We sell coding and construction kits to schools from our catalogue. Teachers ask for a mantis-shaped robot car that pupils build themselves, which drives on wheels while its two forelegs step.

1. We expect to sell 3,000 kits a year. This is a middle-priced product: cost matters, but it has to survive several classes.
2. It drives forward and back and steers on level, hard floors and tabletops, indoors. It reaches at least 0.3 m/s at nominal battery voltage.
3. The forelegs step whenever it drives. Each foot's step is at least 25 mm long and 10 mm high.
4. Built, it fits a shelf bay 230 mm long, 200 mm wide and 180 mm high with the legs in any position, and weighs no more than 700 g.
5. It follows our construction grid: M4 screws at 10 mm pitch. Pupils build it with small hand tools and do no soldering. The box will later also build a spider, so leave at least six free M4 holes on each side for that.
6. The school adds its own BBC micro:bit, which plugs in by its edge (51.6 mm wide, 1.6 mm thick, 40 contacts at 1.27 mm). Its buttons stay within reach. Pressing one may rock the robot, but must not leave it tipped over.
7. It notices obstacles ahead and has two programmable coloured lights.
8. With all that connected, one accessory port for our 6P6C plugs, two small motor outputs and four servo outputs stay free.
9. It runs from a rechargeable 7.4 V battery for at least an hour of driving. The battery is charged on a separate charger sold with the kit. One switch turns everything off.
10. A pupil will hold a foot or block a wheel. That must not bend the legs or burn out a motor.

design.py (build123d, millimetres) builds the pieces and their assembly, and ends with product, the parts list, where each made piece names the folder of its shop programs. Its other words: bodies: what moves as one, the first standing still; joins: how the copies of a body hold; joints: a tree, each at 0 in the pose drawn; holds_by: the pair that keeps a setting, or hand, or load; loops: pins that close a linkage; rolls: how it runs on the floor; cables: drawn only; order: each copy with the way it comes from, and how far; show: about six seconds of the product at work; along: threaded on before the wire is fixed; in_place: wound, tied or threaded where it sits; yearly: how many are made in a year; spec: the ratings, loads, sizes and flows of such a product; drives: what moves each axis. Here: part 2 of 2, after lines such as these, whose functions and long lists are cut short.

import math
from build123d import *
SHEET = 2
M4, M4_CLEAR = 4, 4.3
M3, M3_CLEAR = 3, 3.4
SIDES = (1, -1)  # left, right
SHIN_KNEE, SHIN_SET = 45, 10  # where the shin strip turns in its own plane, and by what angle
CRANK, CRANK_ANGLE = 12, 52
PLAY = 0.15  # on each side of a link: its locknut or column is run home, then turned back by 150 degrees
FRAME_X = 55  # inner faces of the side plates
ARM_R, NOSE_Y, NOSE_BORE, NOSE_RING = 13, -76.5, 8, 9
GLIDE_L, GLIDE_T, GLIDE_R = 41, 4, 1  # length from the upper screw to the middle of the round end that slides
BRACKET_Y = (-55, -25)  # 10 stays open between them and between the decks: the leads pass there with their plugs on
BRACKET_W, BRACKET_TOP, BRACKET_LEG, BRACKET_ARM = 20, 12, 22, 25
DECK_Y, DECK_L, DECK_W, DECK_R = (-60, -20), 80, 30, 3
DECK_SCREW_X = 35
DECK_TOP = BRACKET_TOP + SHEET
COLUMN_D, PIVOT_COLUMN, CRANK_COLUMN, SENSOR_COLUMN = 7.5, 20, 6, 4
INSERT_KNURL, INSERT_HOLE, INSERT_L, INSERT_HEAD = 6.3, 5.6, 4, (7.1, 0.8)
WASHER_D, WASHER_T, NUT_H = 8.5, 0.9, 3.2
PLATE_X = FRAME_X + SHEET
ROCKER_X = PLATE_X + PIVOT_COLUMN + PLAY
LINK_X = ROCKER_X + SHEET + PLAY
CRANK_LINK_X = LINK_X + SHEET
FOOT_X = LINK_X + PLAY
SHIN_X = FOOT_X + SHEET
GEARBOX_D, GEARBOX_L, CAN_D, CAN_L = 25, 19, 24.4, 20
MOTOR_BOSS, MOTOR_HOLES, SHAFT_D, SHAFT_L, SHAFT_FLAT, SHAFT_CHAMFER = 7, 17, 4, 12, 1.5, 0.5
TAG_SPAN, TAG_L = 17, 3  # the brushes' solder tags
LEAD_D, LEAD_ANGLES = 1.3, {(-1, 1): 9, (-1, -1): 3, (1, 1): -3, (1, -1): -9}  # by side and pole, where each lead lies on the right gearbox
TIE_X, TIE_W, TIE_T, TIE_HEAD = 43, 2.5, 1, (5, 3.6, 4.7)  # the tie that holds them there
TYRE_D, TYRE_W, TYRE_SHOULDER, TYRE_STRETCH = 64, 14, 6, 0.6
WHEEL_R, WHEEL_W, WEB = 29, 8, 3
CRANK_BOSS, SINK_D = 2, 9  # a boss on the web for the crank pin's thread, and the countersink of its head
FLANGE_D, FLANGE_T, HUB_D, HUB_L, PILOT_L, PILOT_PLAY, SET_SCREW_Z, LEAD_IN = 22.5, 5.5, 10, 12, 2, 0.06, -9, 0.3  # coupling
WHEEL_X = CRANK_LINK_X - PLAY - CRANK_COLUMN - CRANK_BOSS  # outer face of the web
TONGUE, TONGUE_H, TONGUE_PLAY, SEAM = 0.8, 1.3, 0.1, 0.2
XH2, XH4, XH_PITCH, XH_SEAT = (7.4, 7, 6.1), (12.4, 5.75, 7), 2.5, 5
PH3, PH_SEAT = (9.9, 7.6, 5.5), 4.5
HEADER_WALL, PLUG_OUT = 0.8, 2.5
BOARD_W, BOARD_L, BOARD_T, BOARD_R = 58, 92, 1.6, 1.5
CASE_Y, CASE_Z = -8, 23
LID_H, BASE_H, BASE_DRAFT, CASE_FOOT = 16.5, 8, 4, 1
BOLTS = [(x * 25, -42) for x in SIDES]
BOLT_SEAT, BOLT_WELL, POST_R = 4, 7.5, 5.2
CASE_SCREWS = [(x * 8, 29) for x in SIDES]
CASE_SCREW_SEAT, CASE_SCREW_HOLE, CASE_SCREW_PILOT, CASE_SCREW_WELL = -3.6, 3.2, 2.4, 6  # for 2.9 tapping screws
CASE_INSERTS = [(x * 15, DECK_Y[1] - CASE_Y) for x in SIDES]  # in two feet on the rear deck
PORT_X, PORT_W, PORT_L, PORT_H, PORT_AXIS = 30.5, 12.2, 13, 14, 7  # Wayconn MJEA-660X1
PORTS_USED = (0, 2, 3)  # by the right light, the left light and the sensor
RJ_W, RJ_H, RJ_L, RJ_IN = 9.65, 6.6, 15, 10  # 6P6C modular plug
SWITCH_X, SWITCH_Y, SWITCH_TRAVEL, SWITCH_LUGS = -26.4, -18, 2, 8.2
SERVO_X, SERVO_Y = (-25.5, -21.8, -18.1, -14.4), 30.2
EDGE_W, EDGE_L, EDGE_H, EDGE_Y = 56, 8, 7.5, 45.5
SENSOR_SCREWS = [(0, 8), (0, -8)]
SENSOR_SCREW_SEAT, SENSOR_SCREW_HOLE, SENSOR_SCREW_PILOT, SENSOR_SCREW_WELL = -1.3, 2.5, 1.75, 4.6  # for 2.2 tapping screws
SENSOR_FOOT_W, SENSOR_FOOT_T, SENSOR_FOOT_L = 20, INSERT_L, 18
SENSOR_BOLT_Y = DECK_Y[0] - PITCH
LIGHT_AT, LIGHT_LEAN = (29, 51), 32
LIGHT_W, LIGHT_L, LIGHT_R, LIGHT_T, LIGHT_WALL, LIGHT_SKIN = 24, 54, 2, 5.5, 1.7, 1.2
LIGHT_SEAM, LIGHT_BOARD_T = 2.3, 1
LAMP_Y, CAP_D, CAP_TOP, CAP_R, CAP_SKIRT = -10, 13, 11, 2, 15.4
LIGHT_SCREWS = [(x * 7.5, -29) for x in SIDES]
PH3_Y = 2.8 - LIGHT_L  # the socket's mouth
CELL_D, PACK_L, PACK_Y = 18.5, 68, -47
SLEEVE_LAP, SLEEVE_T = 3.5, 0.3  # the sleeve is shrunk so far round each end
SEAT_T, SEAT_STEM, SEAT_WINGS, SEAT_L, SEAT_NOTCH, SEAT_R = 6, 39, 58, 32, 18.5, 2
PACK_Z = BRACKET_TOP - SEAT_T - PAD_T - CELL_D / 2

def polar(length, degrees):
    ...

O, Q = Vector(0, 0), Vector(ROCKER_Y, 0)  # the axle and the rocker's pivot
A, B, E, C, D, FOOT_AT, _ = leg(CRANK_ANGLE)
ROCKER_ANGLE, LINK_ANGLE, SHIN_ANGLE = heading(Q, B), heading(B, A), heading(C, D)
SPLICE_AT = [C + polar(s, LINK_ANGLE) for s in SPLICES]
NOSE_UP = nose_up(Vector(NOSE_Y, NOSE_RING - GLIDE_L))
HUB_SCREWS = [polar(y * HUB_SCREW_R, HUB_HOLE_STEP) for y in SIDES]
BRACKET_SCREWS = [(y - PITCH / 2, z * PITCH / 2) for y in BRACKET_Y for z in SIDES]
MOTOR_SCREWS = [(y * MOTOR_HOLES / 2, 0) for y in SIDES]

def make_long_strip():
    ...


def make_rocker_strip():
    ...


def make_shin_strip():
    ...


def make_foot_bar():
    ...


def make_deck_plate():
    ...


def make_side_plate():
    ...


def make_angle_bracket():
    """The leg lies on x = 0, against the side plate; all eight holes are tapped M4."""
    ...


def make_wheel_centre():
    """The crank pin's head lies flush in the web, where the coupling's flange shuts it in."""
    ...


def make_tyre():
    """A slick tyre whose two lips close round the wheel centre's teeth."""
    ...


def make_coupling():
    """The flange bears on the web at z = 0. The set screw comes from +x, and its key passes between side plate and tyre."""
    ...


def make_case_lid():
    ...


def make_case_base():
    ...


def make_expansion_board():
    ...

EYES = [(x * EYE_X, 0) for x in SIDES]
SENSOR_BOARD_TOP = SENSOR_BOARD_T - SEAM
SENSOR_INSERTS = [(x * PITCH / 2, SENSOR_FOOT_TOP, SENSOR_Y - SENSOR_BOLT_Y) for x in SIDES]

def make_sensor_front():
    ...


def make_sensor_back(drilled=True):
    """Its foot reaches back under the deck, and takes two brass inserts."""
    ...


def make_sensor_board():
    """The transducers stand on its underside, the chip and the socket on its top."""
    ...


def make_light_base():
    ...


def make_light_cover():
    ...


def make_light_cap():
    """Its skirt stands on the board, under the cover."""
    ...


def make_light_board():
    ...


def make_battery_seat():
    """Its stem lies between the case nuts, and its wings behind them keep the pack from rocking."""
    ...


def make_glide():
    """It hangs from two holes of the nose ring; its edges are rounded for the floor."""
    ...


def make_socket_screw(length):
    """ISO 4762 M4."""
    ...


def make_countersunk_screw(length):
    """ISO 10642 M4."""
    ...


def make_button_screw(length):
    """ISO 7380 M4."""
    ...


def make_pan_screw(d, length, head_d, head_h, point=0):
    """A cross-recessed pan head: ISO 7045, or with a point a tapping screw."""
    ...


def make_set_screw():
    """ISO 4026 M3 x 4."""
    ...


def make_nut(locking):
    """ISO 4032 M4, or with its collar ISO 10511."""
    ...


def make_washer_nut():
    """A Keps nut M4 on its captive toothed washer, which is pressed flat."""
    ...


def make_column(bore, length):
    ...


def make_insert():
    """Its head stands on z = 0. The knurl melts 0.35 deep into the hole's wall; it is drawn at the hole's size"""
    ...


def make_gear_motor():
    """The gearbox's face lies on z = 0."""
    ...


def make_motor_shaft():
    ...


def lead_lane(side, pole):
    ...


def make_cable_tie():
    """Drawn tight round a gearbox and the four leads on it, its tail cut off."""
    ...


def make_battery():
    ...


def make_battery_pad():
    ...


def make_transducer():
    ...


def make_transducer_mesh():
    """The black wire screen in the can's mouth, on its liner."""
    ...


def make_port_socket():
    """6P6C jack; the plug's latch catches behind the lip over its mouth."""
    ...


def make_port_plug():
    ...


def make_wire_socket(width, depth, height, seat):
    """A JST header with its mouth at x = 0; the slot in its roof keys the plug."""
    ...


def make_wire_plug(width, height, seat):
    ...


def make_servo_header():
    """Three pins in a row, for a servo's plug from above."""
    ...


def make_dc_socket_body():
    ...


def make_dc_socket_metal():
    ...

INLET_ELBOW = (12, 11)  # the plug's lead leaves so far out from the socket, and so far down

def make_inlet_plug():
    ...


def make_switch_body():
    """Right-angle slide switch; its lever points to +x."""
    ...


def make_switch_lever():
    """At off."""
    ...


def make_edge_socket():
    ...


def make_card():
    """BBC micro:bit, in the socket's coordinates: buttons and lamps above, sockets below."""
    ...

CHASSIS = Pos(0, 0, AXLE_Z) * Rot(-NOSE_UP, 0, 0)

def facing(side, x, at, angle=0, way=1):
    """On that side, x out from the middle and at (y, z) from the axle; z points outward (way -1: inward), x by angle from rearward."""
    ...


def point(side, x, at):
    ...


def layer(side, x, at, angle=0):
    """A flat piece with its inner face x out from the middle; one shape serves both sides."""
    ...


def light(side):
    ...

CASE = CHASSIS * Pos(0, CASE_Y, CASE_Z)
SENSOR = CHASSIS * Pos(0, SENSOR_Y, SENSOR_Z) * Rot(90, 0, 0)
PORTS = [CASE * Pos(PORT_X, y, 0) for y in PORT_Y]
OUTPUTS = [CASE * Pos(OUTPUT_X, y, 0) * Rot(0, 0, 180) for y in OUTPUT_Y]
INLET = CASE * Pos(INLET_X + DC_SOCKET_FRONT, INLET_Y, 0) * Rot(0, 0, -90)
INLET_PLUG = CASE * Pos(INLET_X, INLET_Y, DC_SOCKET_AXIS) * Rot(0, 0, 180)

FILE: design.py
SWITCH = CASE * Pos(SWITCH_X, SWITCH_Y, 0) * Rot(0, 0, 180)
EDGE = CASE * Pos(0, EDGE_Y, 0) * Rot(0, 0, 90)
SENSOR_SOCKET = SENSOR * Location(Plane((0, -XH4[1] / 2, -SEAM - XH4[2]), (0, 0, -1), (0, 1, 0)))
LIGHT_SOCKET = Pos(0, PH3_Y, LIGHT_SKIN + LIGHT_BOARD_T) * Rot(0, 0, -90)
DECK_SCREWS = [(side * DECK_SCREW_X, y) for side in SIDES for y in DECK_Y]

if __name__ == "__main__":
    long_strip, rocker_strip, shin_strip, foot_bar = make_long_strip(), make_rocker_strip(), make_shin_strip(), make_foot_bar()
    side_plate, deck_plate, bracket = make_side_plate(), make_deck_plate(), make_angle_bracket()
    wheel_centre, tyre, coupling, motor, shaft = make_wheel_centre(), make_tyre(), make_coupling(), make_gear_motor(), make_motor_shaft()
    light_base, light_cover, light_cap, light_board = make_light_base(), make_light_cover(), make_light_cap(), make_light_board()
    screw = {length: make_socket_screw(length) for length in (6, 8, 10, 12, 20, 30)}
    crank_screw = make_countersunk_screw(20)
    locknut, washer_nut, set_screw, button_screw, insert = make_nut(True), make_washer_nut(), make_set_screw(), make_button_screw(12), make_insert()
    motor_screw, case_screw, shell_screw = make_pan_screw(M3, 5, 5.6, 2.4), make_pan_screw(2.9, 9.5, 5.5, 2.4, 2.3), make_pan_screw(2.2, 6.5, 4.2, 1.8, 1.8)
    pivot_column, crank_column, sensor_column = make_column(M4, PIVOT_COLUMN), make_column(M4, CRANK_COLUMN), make_column(M4_CLEAR, SENSOR_COLUMN)
    transducer, mesh, port_socket, port_plug = make_transducer(), make_transducer_mesh(), make_port_socket(), make_port_plug()
    motor_socket, motor_plug = make_wire_socket(*XH2, XH_SEAT), make_wire_plug(XH2[0], XH2[2], XH_SEAT)
    light_socket, light_plug = make_wire_socket(*PH3, PH_SEAT), make_wire_plug(PH3[0], PH3[2], PH_SEAT)
    glide, servo_header = make_glide(), make_servo_header()
    hub = {side: facing(side, WHEEL_X - WEB, O, CRANK_ANGLE) for side in SIDES}
    assembly = Compound(children=[
        *[layer(s, FRAME_X, O) * side_plate for s in SIDES],  # Side plate
        *[CHASSIS * Pos(s * FRAME_X, y, 0) * Rot(0, 0, 180 * (s > 0)) * bracket for s in SIDES for y in BRACKET_Y],  # Angle bracket
        *[facing(s, PLATE_X, p) * screw[6] for s in SIDES for p in BRACKET_SCREWS],  # Bracket screw
        *[facing(s, FRAME_X, (NOSE_Y, NOSE_RING), -90, -1) * glide for s in SIDES],  # Glide
        *[facing(s, FRAME_X - GLIDE_T, (NOSE_Y, z * NOSE_RING), way=-1) * screw[8] for s in SIDES for z in SIDES],  # Glide screw
        *[CHASSIS * Pos(0, y, BRACKET_TOP) * deck_plate for y in DECK_Y],  # Deck plate
        *[CHASSIS * Pos(x, y, DECK_TOP) * screw[6] for x, y in DECK_SCREWS],  # Deck screw
        *[facing(s, FRAME_X, O) * motor for s in SIDES],  # Gear motor
        *[facing(s, FRAME_X, O, CRANK_ANGLE) * shaft for s in SIDES],  # Motor shaft
        *[facing(s, PLATE_X, p) * motor_screw for s in SIDES for p in MOTOR_SCREWS],  # Motor screw, thread lock
        *[hub[s] * coupling for s in SIDES],  # Coupling
        *[hub[s] * Pos(SHAFT_FLAT + 4, 0, SET_SCREW_Z) * Rot(0, 90, 0) * set_screw for s in SIDES],  # Set screw, thread lock
        *[hub[s] * Pos(0, 0, WEB) * wheel_centre for s in SIDES],  # Wheel centre
        *[hub[s] * Pos(0, 0, WEB - WHEEL_W / 2) * tyre for s in SIDES],  # Tyre
        *[hub[s] * Pos(p.X, p.Y, WEB) * screw[8] for s in SIDES for p in HUB_SCREWS],  # Hub screw, thread lock
        *[facing(s, WHEEL_X - WEB, A, way=-1) * crank_screw for s in SIDES],  # Crank screw, thread lock
        *[facing(s, WHEEL_X + CRANK_BOSS, A) * crank_column for s in SIDES],  # Crank column
        *[facing(s, CRANK_LINK_X + SHEET + PLAY, A) * locknut for s in SIDES],  # Crank locknut
        *[facing(s, PLATE_X, Q) * pivot_column for s in SIDES],  # Pivot column
        *[facing(s, ROCKER_X + SHEET + PLAY, Q) * screw[30] for s in SIDES],  # Rocker screw, thread lock
        *[layer(s, ROCKER_X, Q, ROCKER_ANGLE) * rocker_strip for s in SIDES],  # Rocker strip
        *[layer(s, x, p, LINK_ANGLE) * long_strip for s in SIDES for x, p in ((LINK_X, C), (CRANK_LINK_X, SPLICE_AT[0]), (LINK_X, D))],  # Long strip
        *[layer(s, SHIN_X, C, SHIN_ANGLE) * shin_strip for s in SIDES],  # Shin strip
        *[layer(s, FOOT_X, FOOT_AT[0], SHIN_ANGLE + SHIN_SET) * foot_bar for s in SIDES],  # Foot bar
        *[facing(s, CRANK_LINK_X + SHEET, p) * screw[10] for s in SIDES for p in SPLICE_AT],  # Splice screw
        *[facing(s, LINK_X, p, way=-1) * locknut for s in SIDES for p in SPLICE_AT],  # Splice locknut
        *[facing(s, CRANK_LINK_X + SHEET, B) * screw[12] for s in SIDES],  # Coupler screw
        *[facing(s, x + SHEET, p) * screw[10] for s in SIDES for x, p in ((SHIN_X, C), (SHIN_X, D), (LINK_X, E))],  # Pivot screw
        *[facing(s, x - PLAY, p, way=-1) * locknut for s in SIDES for x, p in ((LINK_X, C), (LINK_X, D), (ROCKER_X, E), (ROCKER_X, B))],  # Pivot locknut
        *[facing(s, SHIN_X + SHEET, FOOT_AT[0]) * screw[6] for s in SIDES],  # Shin screw
        *[facing(s, SHIN_X + SHEET, FOOT_AT[1]) * screw[10] for s in SIDES],  # Foot screw
        *[facing(s, FOOT_X, FOOT_AT[1], way=-1) * locknut for s in SIDES],  # Foot locknut
        CASE * make_case_base(),  # Case base-1
        CASE * make_case_lid(),  # Case lid-1
        CASE * Pos(0, 0, -BOARD_T) * make_expansion_board(),  # Expansion board-1
        *[CASE * Pos(x, y, CASE_SCREW_SEAT) * Rot(180, 0, 0) * case_screw for x, y in CASE_SCREWS],  # Case screw
        *[CASE * Pos(x, y, BOLT_SEAT) * screw[20] for x, y in BOLTS],  # Case bolt
        *[CHASSIS * Pos(x, CASE_Y + y, BRACKET_TOP) * Rot(180, 0, 90) * washer_nut for x, y in BOLTS],  # Case nut
        *[CASE * Pos(x, y, INSERT_L - BASE_H - CASE_FOOT) * insert for x, y in CASE_INSERTS],  # Case insert
        *[CHASSIS * Pos(x, CASE_Y + y, BRACKET_TOP) * Rot(180, 0, 0) * screw[6] for x, y in CASE_INSERTS],  # Case foot screw
        *[place * port_socket for place in PORTS],  # Port socket
        *[PORTS[k] * port_plug for k in PORTS_USED],  # Port plug
        *[place * motor_socket for place in OUTPUTS],  # Motor socket
        *[place * motor_plug for place in OUTPUTS[2:]],  # Motor plug
        *[CASE * Pos(x, SERVO_Y, 0) * servo_header for x in SERVO_X],  # Servo header
        INLET * make_dc_socket_body(),  # Supply socket-1
        INLET * make_dc_socket_metal(),  # Supply contacts-1
        INLET_PLUG * make_inlet_plug(),  # Supply plug-1
        SWITCH * make_switch_body(),  # Power switch-1
        SWITCH * make_switch_lever(),  # Switch lever-1
        EDGE * make_edge_socket(),  # Card socket-1
        EDGE * make_card(),  # Controller card-1
        SENSOR * make_sensor_front(),  # Sensor front-1
        SENSOR * make_sensor_back(),  # Sensor back-1
        SENSOR * Pos(0, 0, SENSOR_BOARD_TOP) * Rot(0, 180, 0) * make_sensor_board(),  # Sensor board-1
        *[SENSOR * Pos(x, y, SENSOR_BOARD_TOP) * transducer for x, y in EYES],  # Transducer
        *[SENSOR * Pos(x, y, SENSOR_BOARD_TOP) * mesh for x, y in EYES],  # Transducer mesh
        SENSOR_SOCKET * make_wire_socket(XH4[0], XH4[2], XH4[1], XH_SEAT),  # Sensor socket-1
        SENSOR_SOCKET * make_wire_plug(XH4[0], XH4[1], XH_SEAT),  # Sensor plug-1
        *[SENSOR * Pos(x, y, SENSOR_SCREW_SEAT) * Rot(180, 0, 0) * shell_screw for x, y in SENSOR_SCREWS],  # Shell screw
        *[SENSOR * Location((x, y - SENSOR_FOOT_T, z), (90, 0, 0)) * insert for x, y, z in SENSOR_INSERTS],  # Sensor insert
        *[CHASSIS * Pos(x, SENSOR_BOLT_Y, BRACKET_TOP - SENSOR_COLUMN) * sensor_column for x, _, _ in SENSOR_INSERTS],  # Sensor column
        *[CHASSIS * Pos(x, SENSOR_BOLT_Y, DECK_TOP) * screw[12] for x, _, _ in SENSOR_INSERTS],  # Sensor screw
        *[light(s) * light_base for s in SIDES],  # Light base
        *[light(s) * light_cover for s in SIDES],  # Light cover
        *[light(s) * Pos(0, 0, LIGHT_SKIN) * light_board for s in SIDES],  # Light board
        *[light(s) * Pos(0, LAMP_Y, LIGHT_SKIN + LIGHT_BOARD_T) * light_cap for s in SIDES],  # Light cap
        *[light(s) * LIGHT_SOCKET * light_socket for s in SIDES],  # Light socket
        *[light(s) * LIGHT_SOCKET * light_plug for s in SIDES],  # Light plug
        *[light(s) * Pos(x, y, LIGHT_T) * button_screw for s in SIDES for x, y in LIGHT_SCREWS],  # Light screw
        *[light(s) * Pos(x, y, -SHEET) * Rot(180, 0, 0) * washer_nut for s in SIDES for x, y in LIGHT_SCREWS],  # Light nut
        CHASSIS * Pos(0, PACK_Y, PACK_Z) * make_battery(),  # Battery-1
        CHASSIS * Pos(0, PACK_Y, PACK_Z + CELL_D / 2) * make_battery_pad(),  # Battery pad-1
        CHASSIS * Pos(0, PACK_Y, BRACKET_TOP - SEAT_T) * make_battery_seat(),  # Battery seat-1
        facing(-1, TIE_X, O, way=-1) * make_cable_tie(),  # Cable tie-1
    ])


# The product


def copies(name, *numbers):
    return [f"{name}-{n}" for n in numbers]


def on(side, name, *which, each=1):
    """Copies on one side, of a piece that each side has so many of; which counts from 1 on that side."""
    return copies(name, *[k + each * (side < 0) for k in which or range(1, each + 1)])


def toward(way):
    """A direction of the chassis, as the robot stands."""
    return list(Vector(way).rotate(Axis.X, -NOSE_UP))


def put(names, way=None, travel=30):
    return {"put": names, "from": toward(way), "travel": travel} if way else {"put": names}


def plug_in(names, way):
    """Lowered beside the socket, then pushed home."""
    return {"put": names, "path": [toward(way), toward((0, 0, 40))]}


def tapped(start, end, d=M4):
    return {"male": False, "d": d, "pitch": {M4: 0.7, M3: 0.5}[d], "from": list(start), "to": list(end)}


def made(name, material, finish):
    return {name: {"folder": name.lower().replace(" ", "_"), "material": material, "finish": finish}}


def unit(name, material, finish, grams, **more):
    return {"bought": name, "material": material, "finish": finish, "grams": grams, **more}


def standard(name, *pieces):
    return {piece: {"bought": name, "finish": "nickel"} for piece in pieces}


HAND = {1: "left", -1: "right"}
ABOVE, BELOW, FRONT, REAR, ACROSS = (0, 0, 1), (0, 0, -1), (0, -1, 0), (0, 1, 0), [1, 0, 0]
BLUE_PAINT, BLUE_PLASTIC = "#35c8ea paint", "#35c8ea plastic"
GEAR_MOTOR = "DC gear motor 25GA-310, 6 V, 1:34, 130 rpm, 0.08 N m, 1.3 A stalled, with suppression capacitor"
SLIDE_SWITCH = "slide switch SPDT, 8.6 x 4.4, 2 mm travel, lever 6, right angle, 50 V 0.5 A"
BARREL_SOCKET = "DC barrel socket 5.5 x 2.5, for boards, 24 V 5 A"
WASHER_NUT = "Keps nut M4, with captive toothed lock washer"
HEADED_INSERT = f"headed heat-set insert M4 x {INSERT_L}, knurled {INSERT_KNURL} for a {INSERT_HOLE} hole, brass"
TRANSDUCER = "ultrasonic transducer 16 mm, 40 kHz"


def side_bodies(s):
    return {
        f"{HAND[s]} wheel": [n for name in ("Motor shaft", "Coupling", "Set screw, thread lock", "Wheel centre", "Tyre", "Crank screw, thread lock", "Crank column", "Crank locknut") for n in on(s, name)] + on(s, "Hub screw, thread lock", each=2),
        f"{HAND[s]} coupler": on(s, "Long strip", 1, 2, each=3) + on(s, "Splice screw", each=2) + on(s, "Splice locknut", each=2) + on(s, "Coupler screw") + on(s, "Pivot locknut", 4, each=4),
        f"{HAND[s]} rocker": on(s, "Rocker strip"),
        f"{HAND[s]} lower link": on(s, "Long strip", 3, each=3) + on(s, "Pivot screw", 3, each=3) + on(s, "Pivot locknut", 3, each=4),
        f"{HAND[s]} shin": [n for name in ("Shin strip", "Foot bar", "Shin screw", "Foot screw", "Foot locknut") for n in on(s, name)] + on(s, "Pivot screw", 1, 2, each=3) + on(s, "Pivot locknut", 1, 2, each=4),
    }


def side_joints(s):
    hinges = [("wheel", "frame", "wheel", FRAME_X, O), ("crank pin", "wheel", "coupler", CRANK_LINK_X, A), ("rocker", "frame", "rocker", ROCKER_X, Q), ("knee", "coupler", "shin", SHIN_X, C), ("lower link", "rocker", "lower link", LINK_X, E)]
    return [{"name": f"{HAND[s]} {name}", "type": "hinge", "on": base if base == "frame" else f"{HAND[s]} {base}", "moves": f"{HAND[s]} {moves}", "at": list(point(s, x, at)), "axis": ACROSS} for name, base, moves, x, at in hinges]


def side_loops(s):
    return [{"between": [f"{HAND[s]} {a}", f"{HAND[s]} {b}"], "at": list(point(s, x, at)), "axis": ACROSS} for a, b, x, at in (("coupler", "rocker", LINK_X, B), ("shin", "lower link", SHIN_X, D))]


def side_frame(s):
    """A side plate with its brackets, motor and coupling."""
    out, inside = (s, 0, 0), (-s, 0, 0)
    return {"group": f"{HAND[s]} side", "steps": [
        put(on(s, "Side plate")),
        put(on(s, "Angle bracket", each=2), inside),
        put(on(s, "Bracket screw", each=4), out),
        put(on(s, "Glide"), inside),
        put(on(s, "Glide screw", each=2), inside),
        put(on(s, "Gear motor") + on(s, "Motor shaft"), inside),
        put(on(s, "Motor screw, thread lock", each=2), out),
        put(on(s, "Coupling"), out),
        put(on(s, "Set screw, thread lock"), (0, *tuple(polar(1, CRANK_ANGLE))[:2]), 10),
    ]}


def side_fittings(s):
    """The light, the wheel and the leg of one side."""
    out, inside, hand = (s, 0, 0), (-s, 0, 0), HAND[s]
    return [
        {"group": f"{hand} light board", "steps": [put(on(s, "Light board")), put(on(s, "Light socket"), out)]},
        {"group": f"{hand} light", "steps": [put(on(s, "Light base")), put([f"@{hand} light board"], out), put(on(s, "Light cap"), out), put(on(s, "Light cover"), out)]},
        put([f"@{hand} light"], out),
        put(on(s, "Light screw", each=2), out),
        put(on(s, "Light nut", each=2), inside, 10),
        {"group": f"{hand} wheel", "steps": [put(on(s, "Wheel centre")), put(on(s, "Tyre"), out), put(on(s, "Crank screw, thread lock"), inside), put(on(s, "Crank column"), out)]},
        put([f"@{hand} wheel"], out),
        put(on(s, "Hub screw, thread lock", each=2), out),
        {"group": f"{hand} rocker", "steps": [put(on(s, "Rocker screw, thread lock")), put(on(s, "Rocker strip"), inside, 40), put(on(s, "Pivot column"), inside, 40)]},
        put([f"@{hand} rocker"], out),  # turned in by its column, until that seats on the side plate
        {"group": f"{hand} leg", "steps": [
            put(on(s, "Long strip", 1, each=3)),
            put(on(s, "Long strip", 2, each=3), out),
            put(on(s, "Splice screw", each=2), out),
            put(on(s, "Splice locknut", each=2), inside),
            put(on(s, "Shin strip"), out),
            put(on(s, "Long strip", 3, each=3), inside),
            put(on(s, "Pivot screw", 1, 2, each=3), out),
            put(on(s, "Pivot locknut", 1, 2, each=4), inside),
            put(on(s, "Foot bar"), inside),
            put(on(s, "Shin screw") + on(s, "Foot screw"), out),
            put(on(s, "Foot locknut"), inside),
        ]},
        put([f"@{hand} leg"], out, 40),
        put(on(s, "Crank locknut") + on(s, "Coupler screw") + on(s, "Pivot screw", 3, each=3), out),
        put(on(s, "Pivot locknut", 3, 4, each=4), inside, 10),
    ]


SOCKETS = copies("Port socket", 1, 2, 3, 4) + copies("Motor socket", 1, 2, 3, 4) + copies("Servo header", 1, 2, 3, 4) + ["Card socket-1"]
STRIDE = round(math.pi * TYRE_D)  # one turn of the wheels, one step of the legs
LIGHT_DOWN = (0, *tuple(polar(1, LIGHT_LEAN - 90))[:2])


def lead_end(place, at, way=(1, 0, 0)):
    """Where a lead leaves its plug or tag, and in which direction."""
    start = (place * Pos(at)).position
    return start, (place * Pos(Vector(at) + Vector(way))).position - start


def run(start, via, end):
    """The way between two lead ends, through points given from the axle."""
    points = [start[0], *[(CHASSIS * Pos(p)).position for p in via], end[0]]
    ways = [start[1], *[((b - a).normalized() + (c - b).normalized()).normalized() for a, b, c in zip(points, points[1:], points[2:])], -end[1]]
    return [["frame", list(p), list(w)] for p, w in zip(points, ways)]


def cable(d, finish, start, via, end):
    return {"d": d, "finish": finish, "through": run(start, via, end)}


def motor_lead(s, pole):
    """From a brush's tag along the right motor, under the tie, and up to its plug."""
    tag = lead_end(facing(s, FRAME_X, O), (0, s * pole * TAG_SPAN / 2, -GEARBOX_L - CAN_L - TAG_L), (0, 0, -1))
    plug = lead_end(OUTPUTS[2 + (s > 0)], (PLUG_OUT, pole * XH_PITCH / 2, XH2[2] / 2))
    lane, (before, after) = lead_lane(s, pole), MOTOR_ROUTES[s, pole]
    into, out_of = [lead_end(CHASSIS, (way * TIE_W - TIE_X, lane.X, lane.Y), (way, 0, 0)) for way in (1, -1)]
    return {"d": LEAD_D, "finish": "red plastic" if pole > 0 else "black plastic", "through": run(tag, before, into) + run(out_of, after, plug)}


PORT_ENDS = [lead_end(PORTS[k], (RJ_L - RJ_IN, 0, PORT_AXIS)) for k in PORTS_USED]
LIGHT_ENDS = {s: lead_end(light(s) * LIGHT_SOCKET, (PLUG_OUT, 0, PH3[2] / 2)) for s in SIDES}
SENSOR_END = lead_end(SENSOR_SOCKET, (PLUG_OUT, 0, XH4[1] / 2))
BATTERY_END = lead_end(CHASSIS, (PACK_L / 2 - SLEEVE_T, PACK_Y + CELL_D / 2, PACK_Z))
SUPPLY_END = lead_end(INLET_PLUG, (INLET_ELBOW[0], 0, -INLET_ELBOW[1]), (0, 0, -1))

# The sensor's cable drops between the left brackets, hangs in a loop that clears the floor by 7, and rises between the motors
SENSOR_ROUTE = [
    (2.5, -65, 24), (10.5, -59.5, 26), (30, -59, 25), (39.5, -52.5, 21), (49, -43, 14), (50.5, -39, 6), (43, -36, -10), (30, -29.5, -22.5),
    (14, -26.5, -24.5), (-5, -20, -23), (-10.5, -7.5, -13.5), (-7.5, 3.5, 1), (8, 26, 10), (30.5, 45, 12.5), (48, 37.5, 15.5), (49, 25, 24.5),
]
# The ways behind the battery and under the case
BATTERY_ROUTE = [(44, -31.5, -8.5), (40.5, -22, -17.5), (21, -19, -16.5), (3.5, -20, -10), (-17.5, -23, -4.5), (-31.5, -27.5, 0.5), (-37.5, -34, 5.5), (-41, -38, 12)]
LIGHT_ROUTES = {
    1: [(49.5, 12.5, 30.5), (46.5, 35, 31), (37, 55, 25), (32.5, 71, 5), (50, 70, -6)],
    -1: [(47.5, -20.5, 28.5), (49, 2.5, 23), (43, 24, 16), (31, 41.5, 9), (-0.5, 61, -0.5), (-34.5, 68, -6.5), (-54, 66, -5.5)],
}
MOTOR_ROUTES = {  # before and behind the tie
    (1, 1): ([(2.5, 5.5, 5), (-8, 13, 0), (-18, 16, -1.5)], [(-53.5, 15, 5), (-44, 12, 20)]),
    (1, -1): ([(4.5, 3, -7.5), (-8.5, 11, -5.5), (-20, 14, -5)], [(-53.5, 17, 3), (-46.5, 15, 19)]),
    (-1, 1): ([(-6, 7, 9), (-10, 14.5, 7), (-24, 15.5, 4)], [(-49, 13, 3.5), (-52, 12.5, 10), (-43, 5.5, 26)]),
    (-1, -1): ([(-6, 4.5, -4), (-10.5, 11.5, 1), (-23, 17, 1)], [(-53.5, 12.5, 7), (-43.5, 5.5, 20.5)]),
}

product = {
    "name": "Kit",
    "yearly": 3000,
    "pieces": {
        **{k: v for name in ("Long strip", "Rocker strip", "Shin strip", "Foot bar", "Side plate", "Deck plate", "Angle bracket") for k, v in made(name, "aluminium 6061-T6", BLUE_PAINT).items()},
        **made("Wheel centre", "aluminium A380", "#1d49b0 paint"),
        **made("Coupling", "aluminium 6061-T6", "aluminium"),
        **made("Tyre", "rubber NR", "black rubber"),
        **{k: v for name in ("Case base", "Case lid", "Sensor front", "Sensor back", "Light base", "Light cover") for k, v in made(name, "ABS", BLUE_PLASTIC).items()},
        **made("Battery seat", "ABS", "black plastic"),
        **made("Glide", "POM", "black plastic"),
        **made("Light cap", "PC", "#eceaf2 plastic"),
        **{k: v for name in ("Expansion board", "Sensor board", "Light board") for k, v in made(name, "FR4", "black plastic").items()},
        **standard("ISO4762 M4x6", "Bracket screw", "Deck screw", "Shin screw", "Case foot screw"),
        **standard("ISO4762 M4x8", "Hub screw, thread lock", "Glide screw"),
        **standard("ISO4762 M4x10", "Splice screw", "Pivot screw", "Foot screw"),
        **standard("ISO4762 M4x12", "Coupler screw", "Sensor screw"),
        **standard("ISO7380 M4x12", "Light screw"),
        **standard("ISO4762 M4x20", "Case bolt"),
        **standard("ISO10642 M4x20", "Crank screw, thread lock"),
        "Rocker screw, thread lock": unit("socket head cap screw M4 x 30, threaded to the head", "steel", "nickel", 3.4, threads=[{**tapped((0, 0, -1), (0, 0, -30)), "male": True}]),
        **standard("ISO10511 M4", "Crank locknut", "Splice locknut", "Pivot locknut", "Foot locknut"),
        **{name: unit(WASHER_NUT, "steel", "nickel", 0.9, threads=[tapped((0, 0, WASHER_T), (0, 0, WASHER_T + NUT_H))]) for name in ("Case nut", "Light nut")},
        **standard("ISO7045 M3x5", "Motor screw, thread lock"),
        **standard("ISO4026 M3x4", "Set screw, thread lock"),
        **standard("TAPPING 2.9x9.5", "Case screw"),
        **standard("TAPPING 2.2x6.5", "Shell screw"),
        **{name: unit(HEADED_INSERT, "brass", "brass", 0.6, threads=[tapped((0, 0, INSERT_HEAD[1]), (0, 0, -INSERT_L))]) for name in ("Sensor insert", "Case insert")},
        "Pivot column": unit("round standoff M4 x 20, tapped through, outside 7.5, nylon", "pa6", "natural white nylon", 0.7, threads=[tapped((0, 0, 0), (0, 0, PIVOT_COLUMN))]),
        "Sensor column": unit("round spacer M4 x 4, bore 4.3, outside 7.5, nylon", "pa6", "natural white nylon", 0.14),
        "Crank column": unit("round standoff M4 x 6, tapped through, outside 7.5, nylon", "pa6", "natural white nylon", 0.21, threads=[tapped((0, 0, 0), (0, 0, CRANK_COLUMN))]),
        "Cable tie": unit("cable tie 2.5 x 160, nylon, 80 N", "pa66", "black plastic", 0.45, flexible=True),
        "Gear motor": unit(GEAR_MOTOR, "steel", "zinc steel", 68, threads=[tapped((x, y, 0), (x, y, -4), M3) for x, y in MOTOR_SCREWS]),
        "Motor shaft": unit(GEAR_MOTOR, "steel", "steel", 2),
        "Battery": unit("lithium-ion battery pack 2S 18650, 7.4 V 2.2 Ah, 4 A, with protection board and thermistor", "PVC", "#1f7cc8 plastic", 95),
        "Battery pad": unit("self-adhesive hook-and-loop pad 38 x 30, low profile, 1.5 mm engaged", "pa6", "black plastic", 0.8),
        "Transducer": unit(TRANSDUCER, "aluminium", "#e4e4ea paint", 1.8),
        "Transducer mesh": unit(TRANSDUCER, "steel", "black plastic", 0.3),
        "Port socket": unit("RJ25 6P6C modular jack MJEA-660X1, right angle, 1.5 A", "pbt", "#1668c4 plastic", 2),
        "Port plug": unit("RJ25 6P6C modular plug", "PC", "clear", 0.8),
        "Motor socket": unit("JST XH header S2B-XH-A, 2 ways, 3 A", "pa6", "white plastic", 0.35),
        "Motor plug": unit("JST XH plug XHP-2, 3 A", "pa6", "white plastic", 0.2),
        "Servo header": unit("pin header, 3 ways at 2.54, straight, 3 A", "pbt", "black plastic", 0.25),
        "Sensor socket": unit("JST XH header B4B-XH-A, 4 ways, 3 A", "pa6", "white plastic", 0.5),
        "Sensor plug": unit("JST XH plug XHP-4, 3 A", "pa6", "white plastic", 0.4),
        "Light socket": unit("JST PH header S3B-PH-SM4-TB, 3 ways, 2 A", "pa6", "white plastic", 0.4),
        "Light plug": unit("JST PH plug PHR-3, 2 A", "pa6", "white plastic", 0.2),
        "Supply socket": unit(BARREL_SOCKET, "pbt", "black plastic", 1.23),
        "Supply contacts": unit(BARREL_SOCKET, "brass, nickel-plated", "nickel", 0.55),
        "Supply plug": unit("DC barrel plug 5.5 x 2.5, right angle, 5 A", "PVC", "black plastic", 3),
        "Power switch": unit(SLIDE_SWITCH, "zinc steel", "zinc steel", 0.4),
        "Switch lever": unit(SLIDE_SWITCH, "pom", "black plastic", 0.05),
        "Card socket": unit("micro:bit edge connector, 40 ways at 1.27, right angle", "pbt", "black plastic", 4),
        "Controller card": unit("BBC micro:bit controller, 3.3 V", "FR4", "black plastic", 9),
    },
    "bodies": {"frame": [], **side_bodies(1), **side_bodies(-1), "switch": ["Switch lever-1"]},
    "joins": [
        *[[f"Tyre-{k}", f"Wheel centre-{k}", "press"] for k in (1, 2)],  # stretched 2 % over the teeth
        # Parts are soldered by their pins; the joins name their bodies
        *[[name, "Expansion board-1", "solder"] for name in SOCKETS + ["Supply socket-1", "Power switch-1"]],
        *[[name, "Sensor board-1", "solder"] for name in ("Transducer-1", "Transducer-2", "Sensor socket-1")],
        *[[f"Light socket-{k}", f"Light board-{k}", "solder"] for k in (1, 2)],
        *[[f"{name} insert-{k}", shell, "press"] for name, shell in (("Sensor", "Sensor back-1"), ("Case", "Case base-1")) for k in (1, 2)],  # melted in hot, 0.7 over their holes
        *[[f"Port plug-{k}", f"Port socket-{port + 1}", "snap"] for k, port in enumerate(PORTS_USED, 1)],
        # These plugs and the card are held by their sockets' spring contacts, and come out by hand
        *[[f"Motor plug-{k}", f"Motor socket-{k + 2}", "press"] for k in (1, 2)],
        *[[f"Light plug-{k}", f"Light socket-{k}", "press"] for k in (1, 2)],
        ["Sensor plug-1", "Sensor socket-1", "press"],
        ["Supply plug-1", "Supply contacts-1", "press"],
        ["Controller card-1", "Card socket-1", "press"],
        *[["Battery seat-1", name, "glue"] for name in copies("Deck plate", 1, 2)],  # by transfer tape
        *[["Battery pad-1", name, "glue"] for name in ("Battery seat-1", "Battery-1")],
        ["Cable tie-1", "Gear motor-2", "tie"],  # closed by its ratchet
    ],
    "joints": [  # wheels and crank pins turn all round; the loops keep the rockers to 28 degrees, knees and lower links to 24
        *side_joints(1),
        *side_joints(-1),
        {"name": "power switch", "type": "slide", "on": "frame", "moves": "switch", "at": list((SWITCH * Pos(2.2, 0, 2.2)).position), "axis": toward(REAR), "range": [0, SWITCH_TRAVEL], "holds_by": ["Power switch-1", "Switch lever-1"]},
    ],
    "loops": side_loops(1) + side_loops(-1),
    "drives": [{"joint": f"{HAND[s]} wheel", "by": on(s, "Gear motor") + on(s, "Motor shaft"), "rated": 0.08, "peak": 0.25, "speed": 780, "brake": False} for s in SIDES],
    "rolls": {"along": list(FRONT), "wheels": [[f"{HAND[s]} wheel", *on(s, "Tyre")] for s in SIDES]},
    # Rails: the battery gives 7.4 V (8.4 full, 6 empty), 4 A, through the barrel plug, a fuse and the transistor that the slide switch works.
    # It is unplugged to be charged, on the 8.4 V charger that is sold with it.
    # From it a step-down converter makes 5 V, 2 A (ports, servos), and from that a regulator 3.3 V, 0.3 A (card, PWM chip),
    # behind a diode, so that a card on its USB lead feeds nothing back.
    # Each 6 V motor has a DRV8231A bridge, which works from 4.5 V, limits the current to 1.3 A and is pulsed to 70 % at most,
    # a self-resetting fuse that holds 0.5 A (0.42 A at the rated torque) and opens in a stall,
    # and a pair of 0.25 mm2 leads: the left on output 4, the right on output 3.
    # The sensor (5 V, 15 mA, trigger, echo) is on port 4; the lights (5 V, 60 mA, data) on ports 3 and 1.
    # There are no brakes, encoders or stop button: the slide switch cuts the battery from every rail.
    "cables": [
        cable(3.6, "black rubber", SENSOR_END, SENSOR_ROUTE, PORT_ENDS[2]),
        *[cable(3.6, "black rubber", PORT_ENDS[s > 0], LIGHT_ROUTES[s], LIGHT_ENDS[s]) for s in SIDES],
        cable(2.4, "black rubber", BATTERY_END, BATTERY_ROUTE, SUPPLY_END),
        *[motor_lead(s, pole) for s in SIDES for pole in SIDES],
    ],
    "order": [
        side_frame(1),
        side_frame(-1),
        put(["Deck plate-1"]),
        put(["@left side"], BELOW, 50),
        put(["@right side"], BELOW, 50),
        put(["Deck plate-2"], ABOVE),
        put(copies("Deck screw", 1, 2, 3, 4), ABOVE),
        {"group": "expansion board", "steps": [put(["Expansion board-1"]), put(SOCKETS, ABOVE), put(["Supply socket-1", "Supply contacts-1"], ABOVE), put(["Power switch-1", "Switch lever-1"], ABOVE)]},
        {"group": "case", "steps": [put(["Case base-1"]), put(copies("Case insert", 1, 2), ABOVE, 15), put(["@expansion board"], ABOVE), put(["Case lid-1"], ABOVE), put(copies("Case screw", 1, 2), BELOW)]},
        put(["@case"], ABOVE, 50),
        put(copies("Case bolt", 1, 2), ABOVE, 40),
        put(copies("Case nut", 1, 2) + copies("Case foot screw", 1, 2), BELOW),
        {"group": "sensor board", "steps": [put(["Sensor board-1"]), put(["Sensor socket-1"], REAR), *[put([f"Transducer-{k}", f"Transducer mesh-{k}"], FRONT) for k in (1, 2)]]},
        {"group": "sensor", "steps": [put(["Sensor back-1"]), put(copies("Sensor insert", 1, 2), BELOW, 8), put(["@sensor board"], FRONT), put(["Sensor front-1"], FRONT), put(copies("Shell screw", 1, 2), REAR), put(copies("Sensor column", 1, 2), ABOVE)]},
        put(["@sensor"], FRONT, 40),
        put(copies("Sensor screw", 1, 2), ABOVE),
        plug_in(["Sensor plug-1"], (0, 8, 0)),
        put(["Battery seat-1"], BELOW),
        put(["Battery pad-1"], BELOW),
        put(["Battery-1"], BELOW),
        plug_in(copies("Port plug", 1, 2, 3), (12, 0, 0)),
        plug_in(copies("Motor plug", 1, 2) + ["Supply plug-1"], (-12, 0, 0)),
        {"put": ["Cable tie-1"], "in_place": "tied"},
        put(["Controller card-1"], REAR),
        *side_fittings(1),
        *side_fittings(-1),
        put(copies("Light plug", 1, 2), LIGHT_DOWN, 12),
    ],
    "show": [
        {"move": {"power switch": SWITCH_TRAVEL}, "seconds": 0.4},
        {"light": True, "seconds": 0.3},
        {"move": {"roll": 2 * STRIDE}, "seconds": 3.3, "steady": True},
        {"move": {"roll": 0}, "seconds": 2.5},
    ],
    "spec": {"grams": 600, "size": [220, None, 135], "volts": 7.4},
}
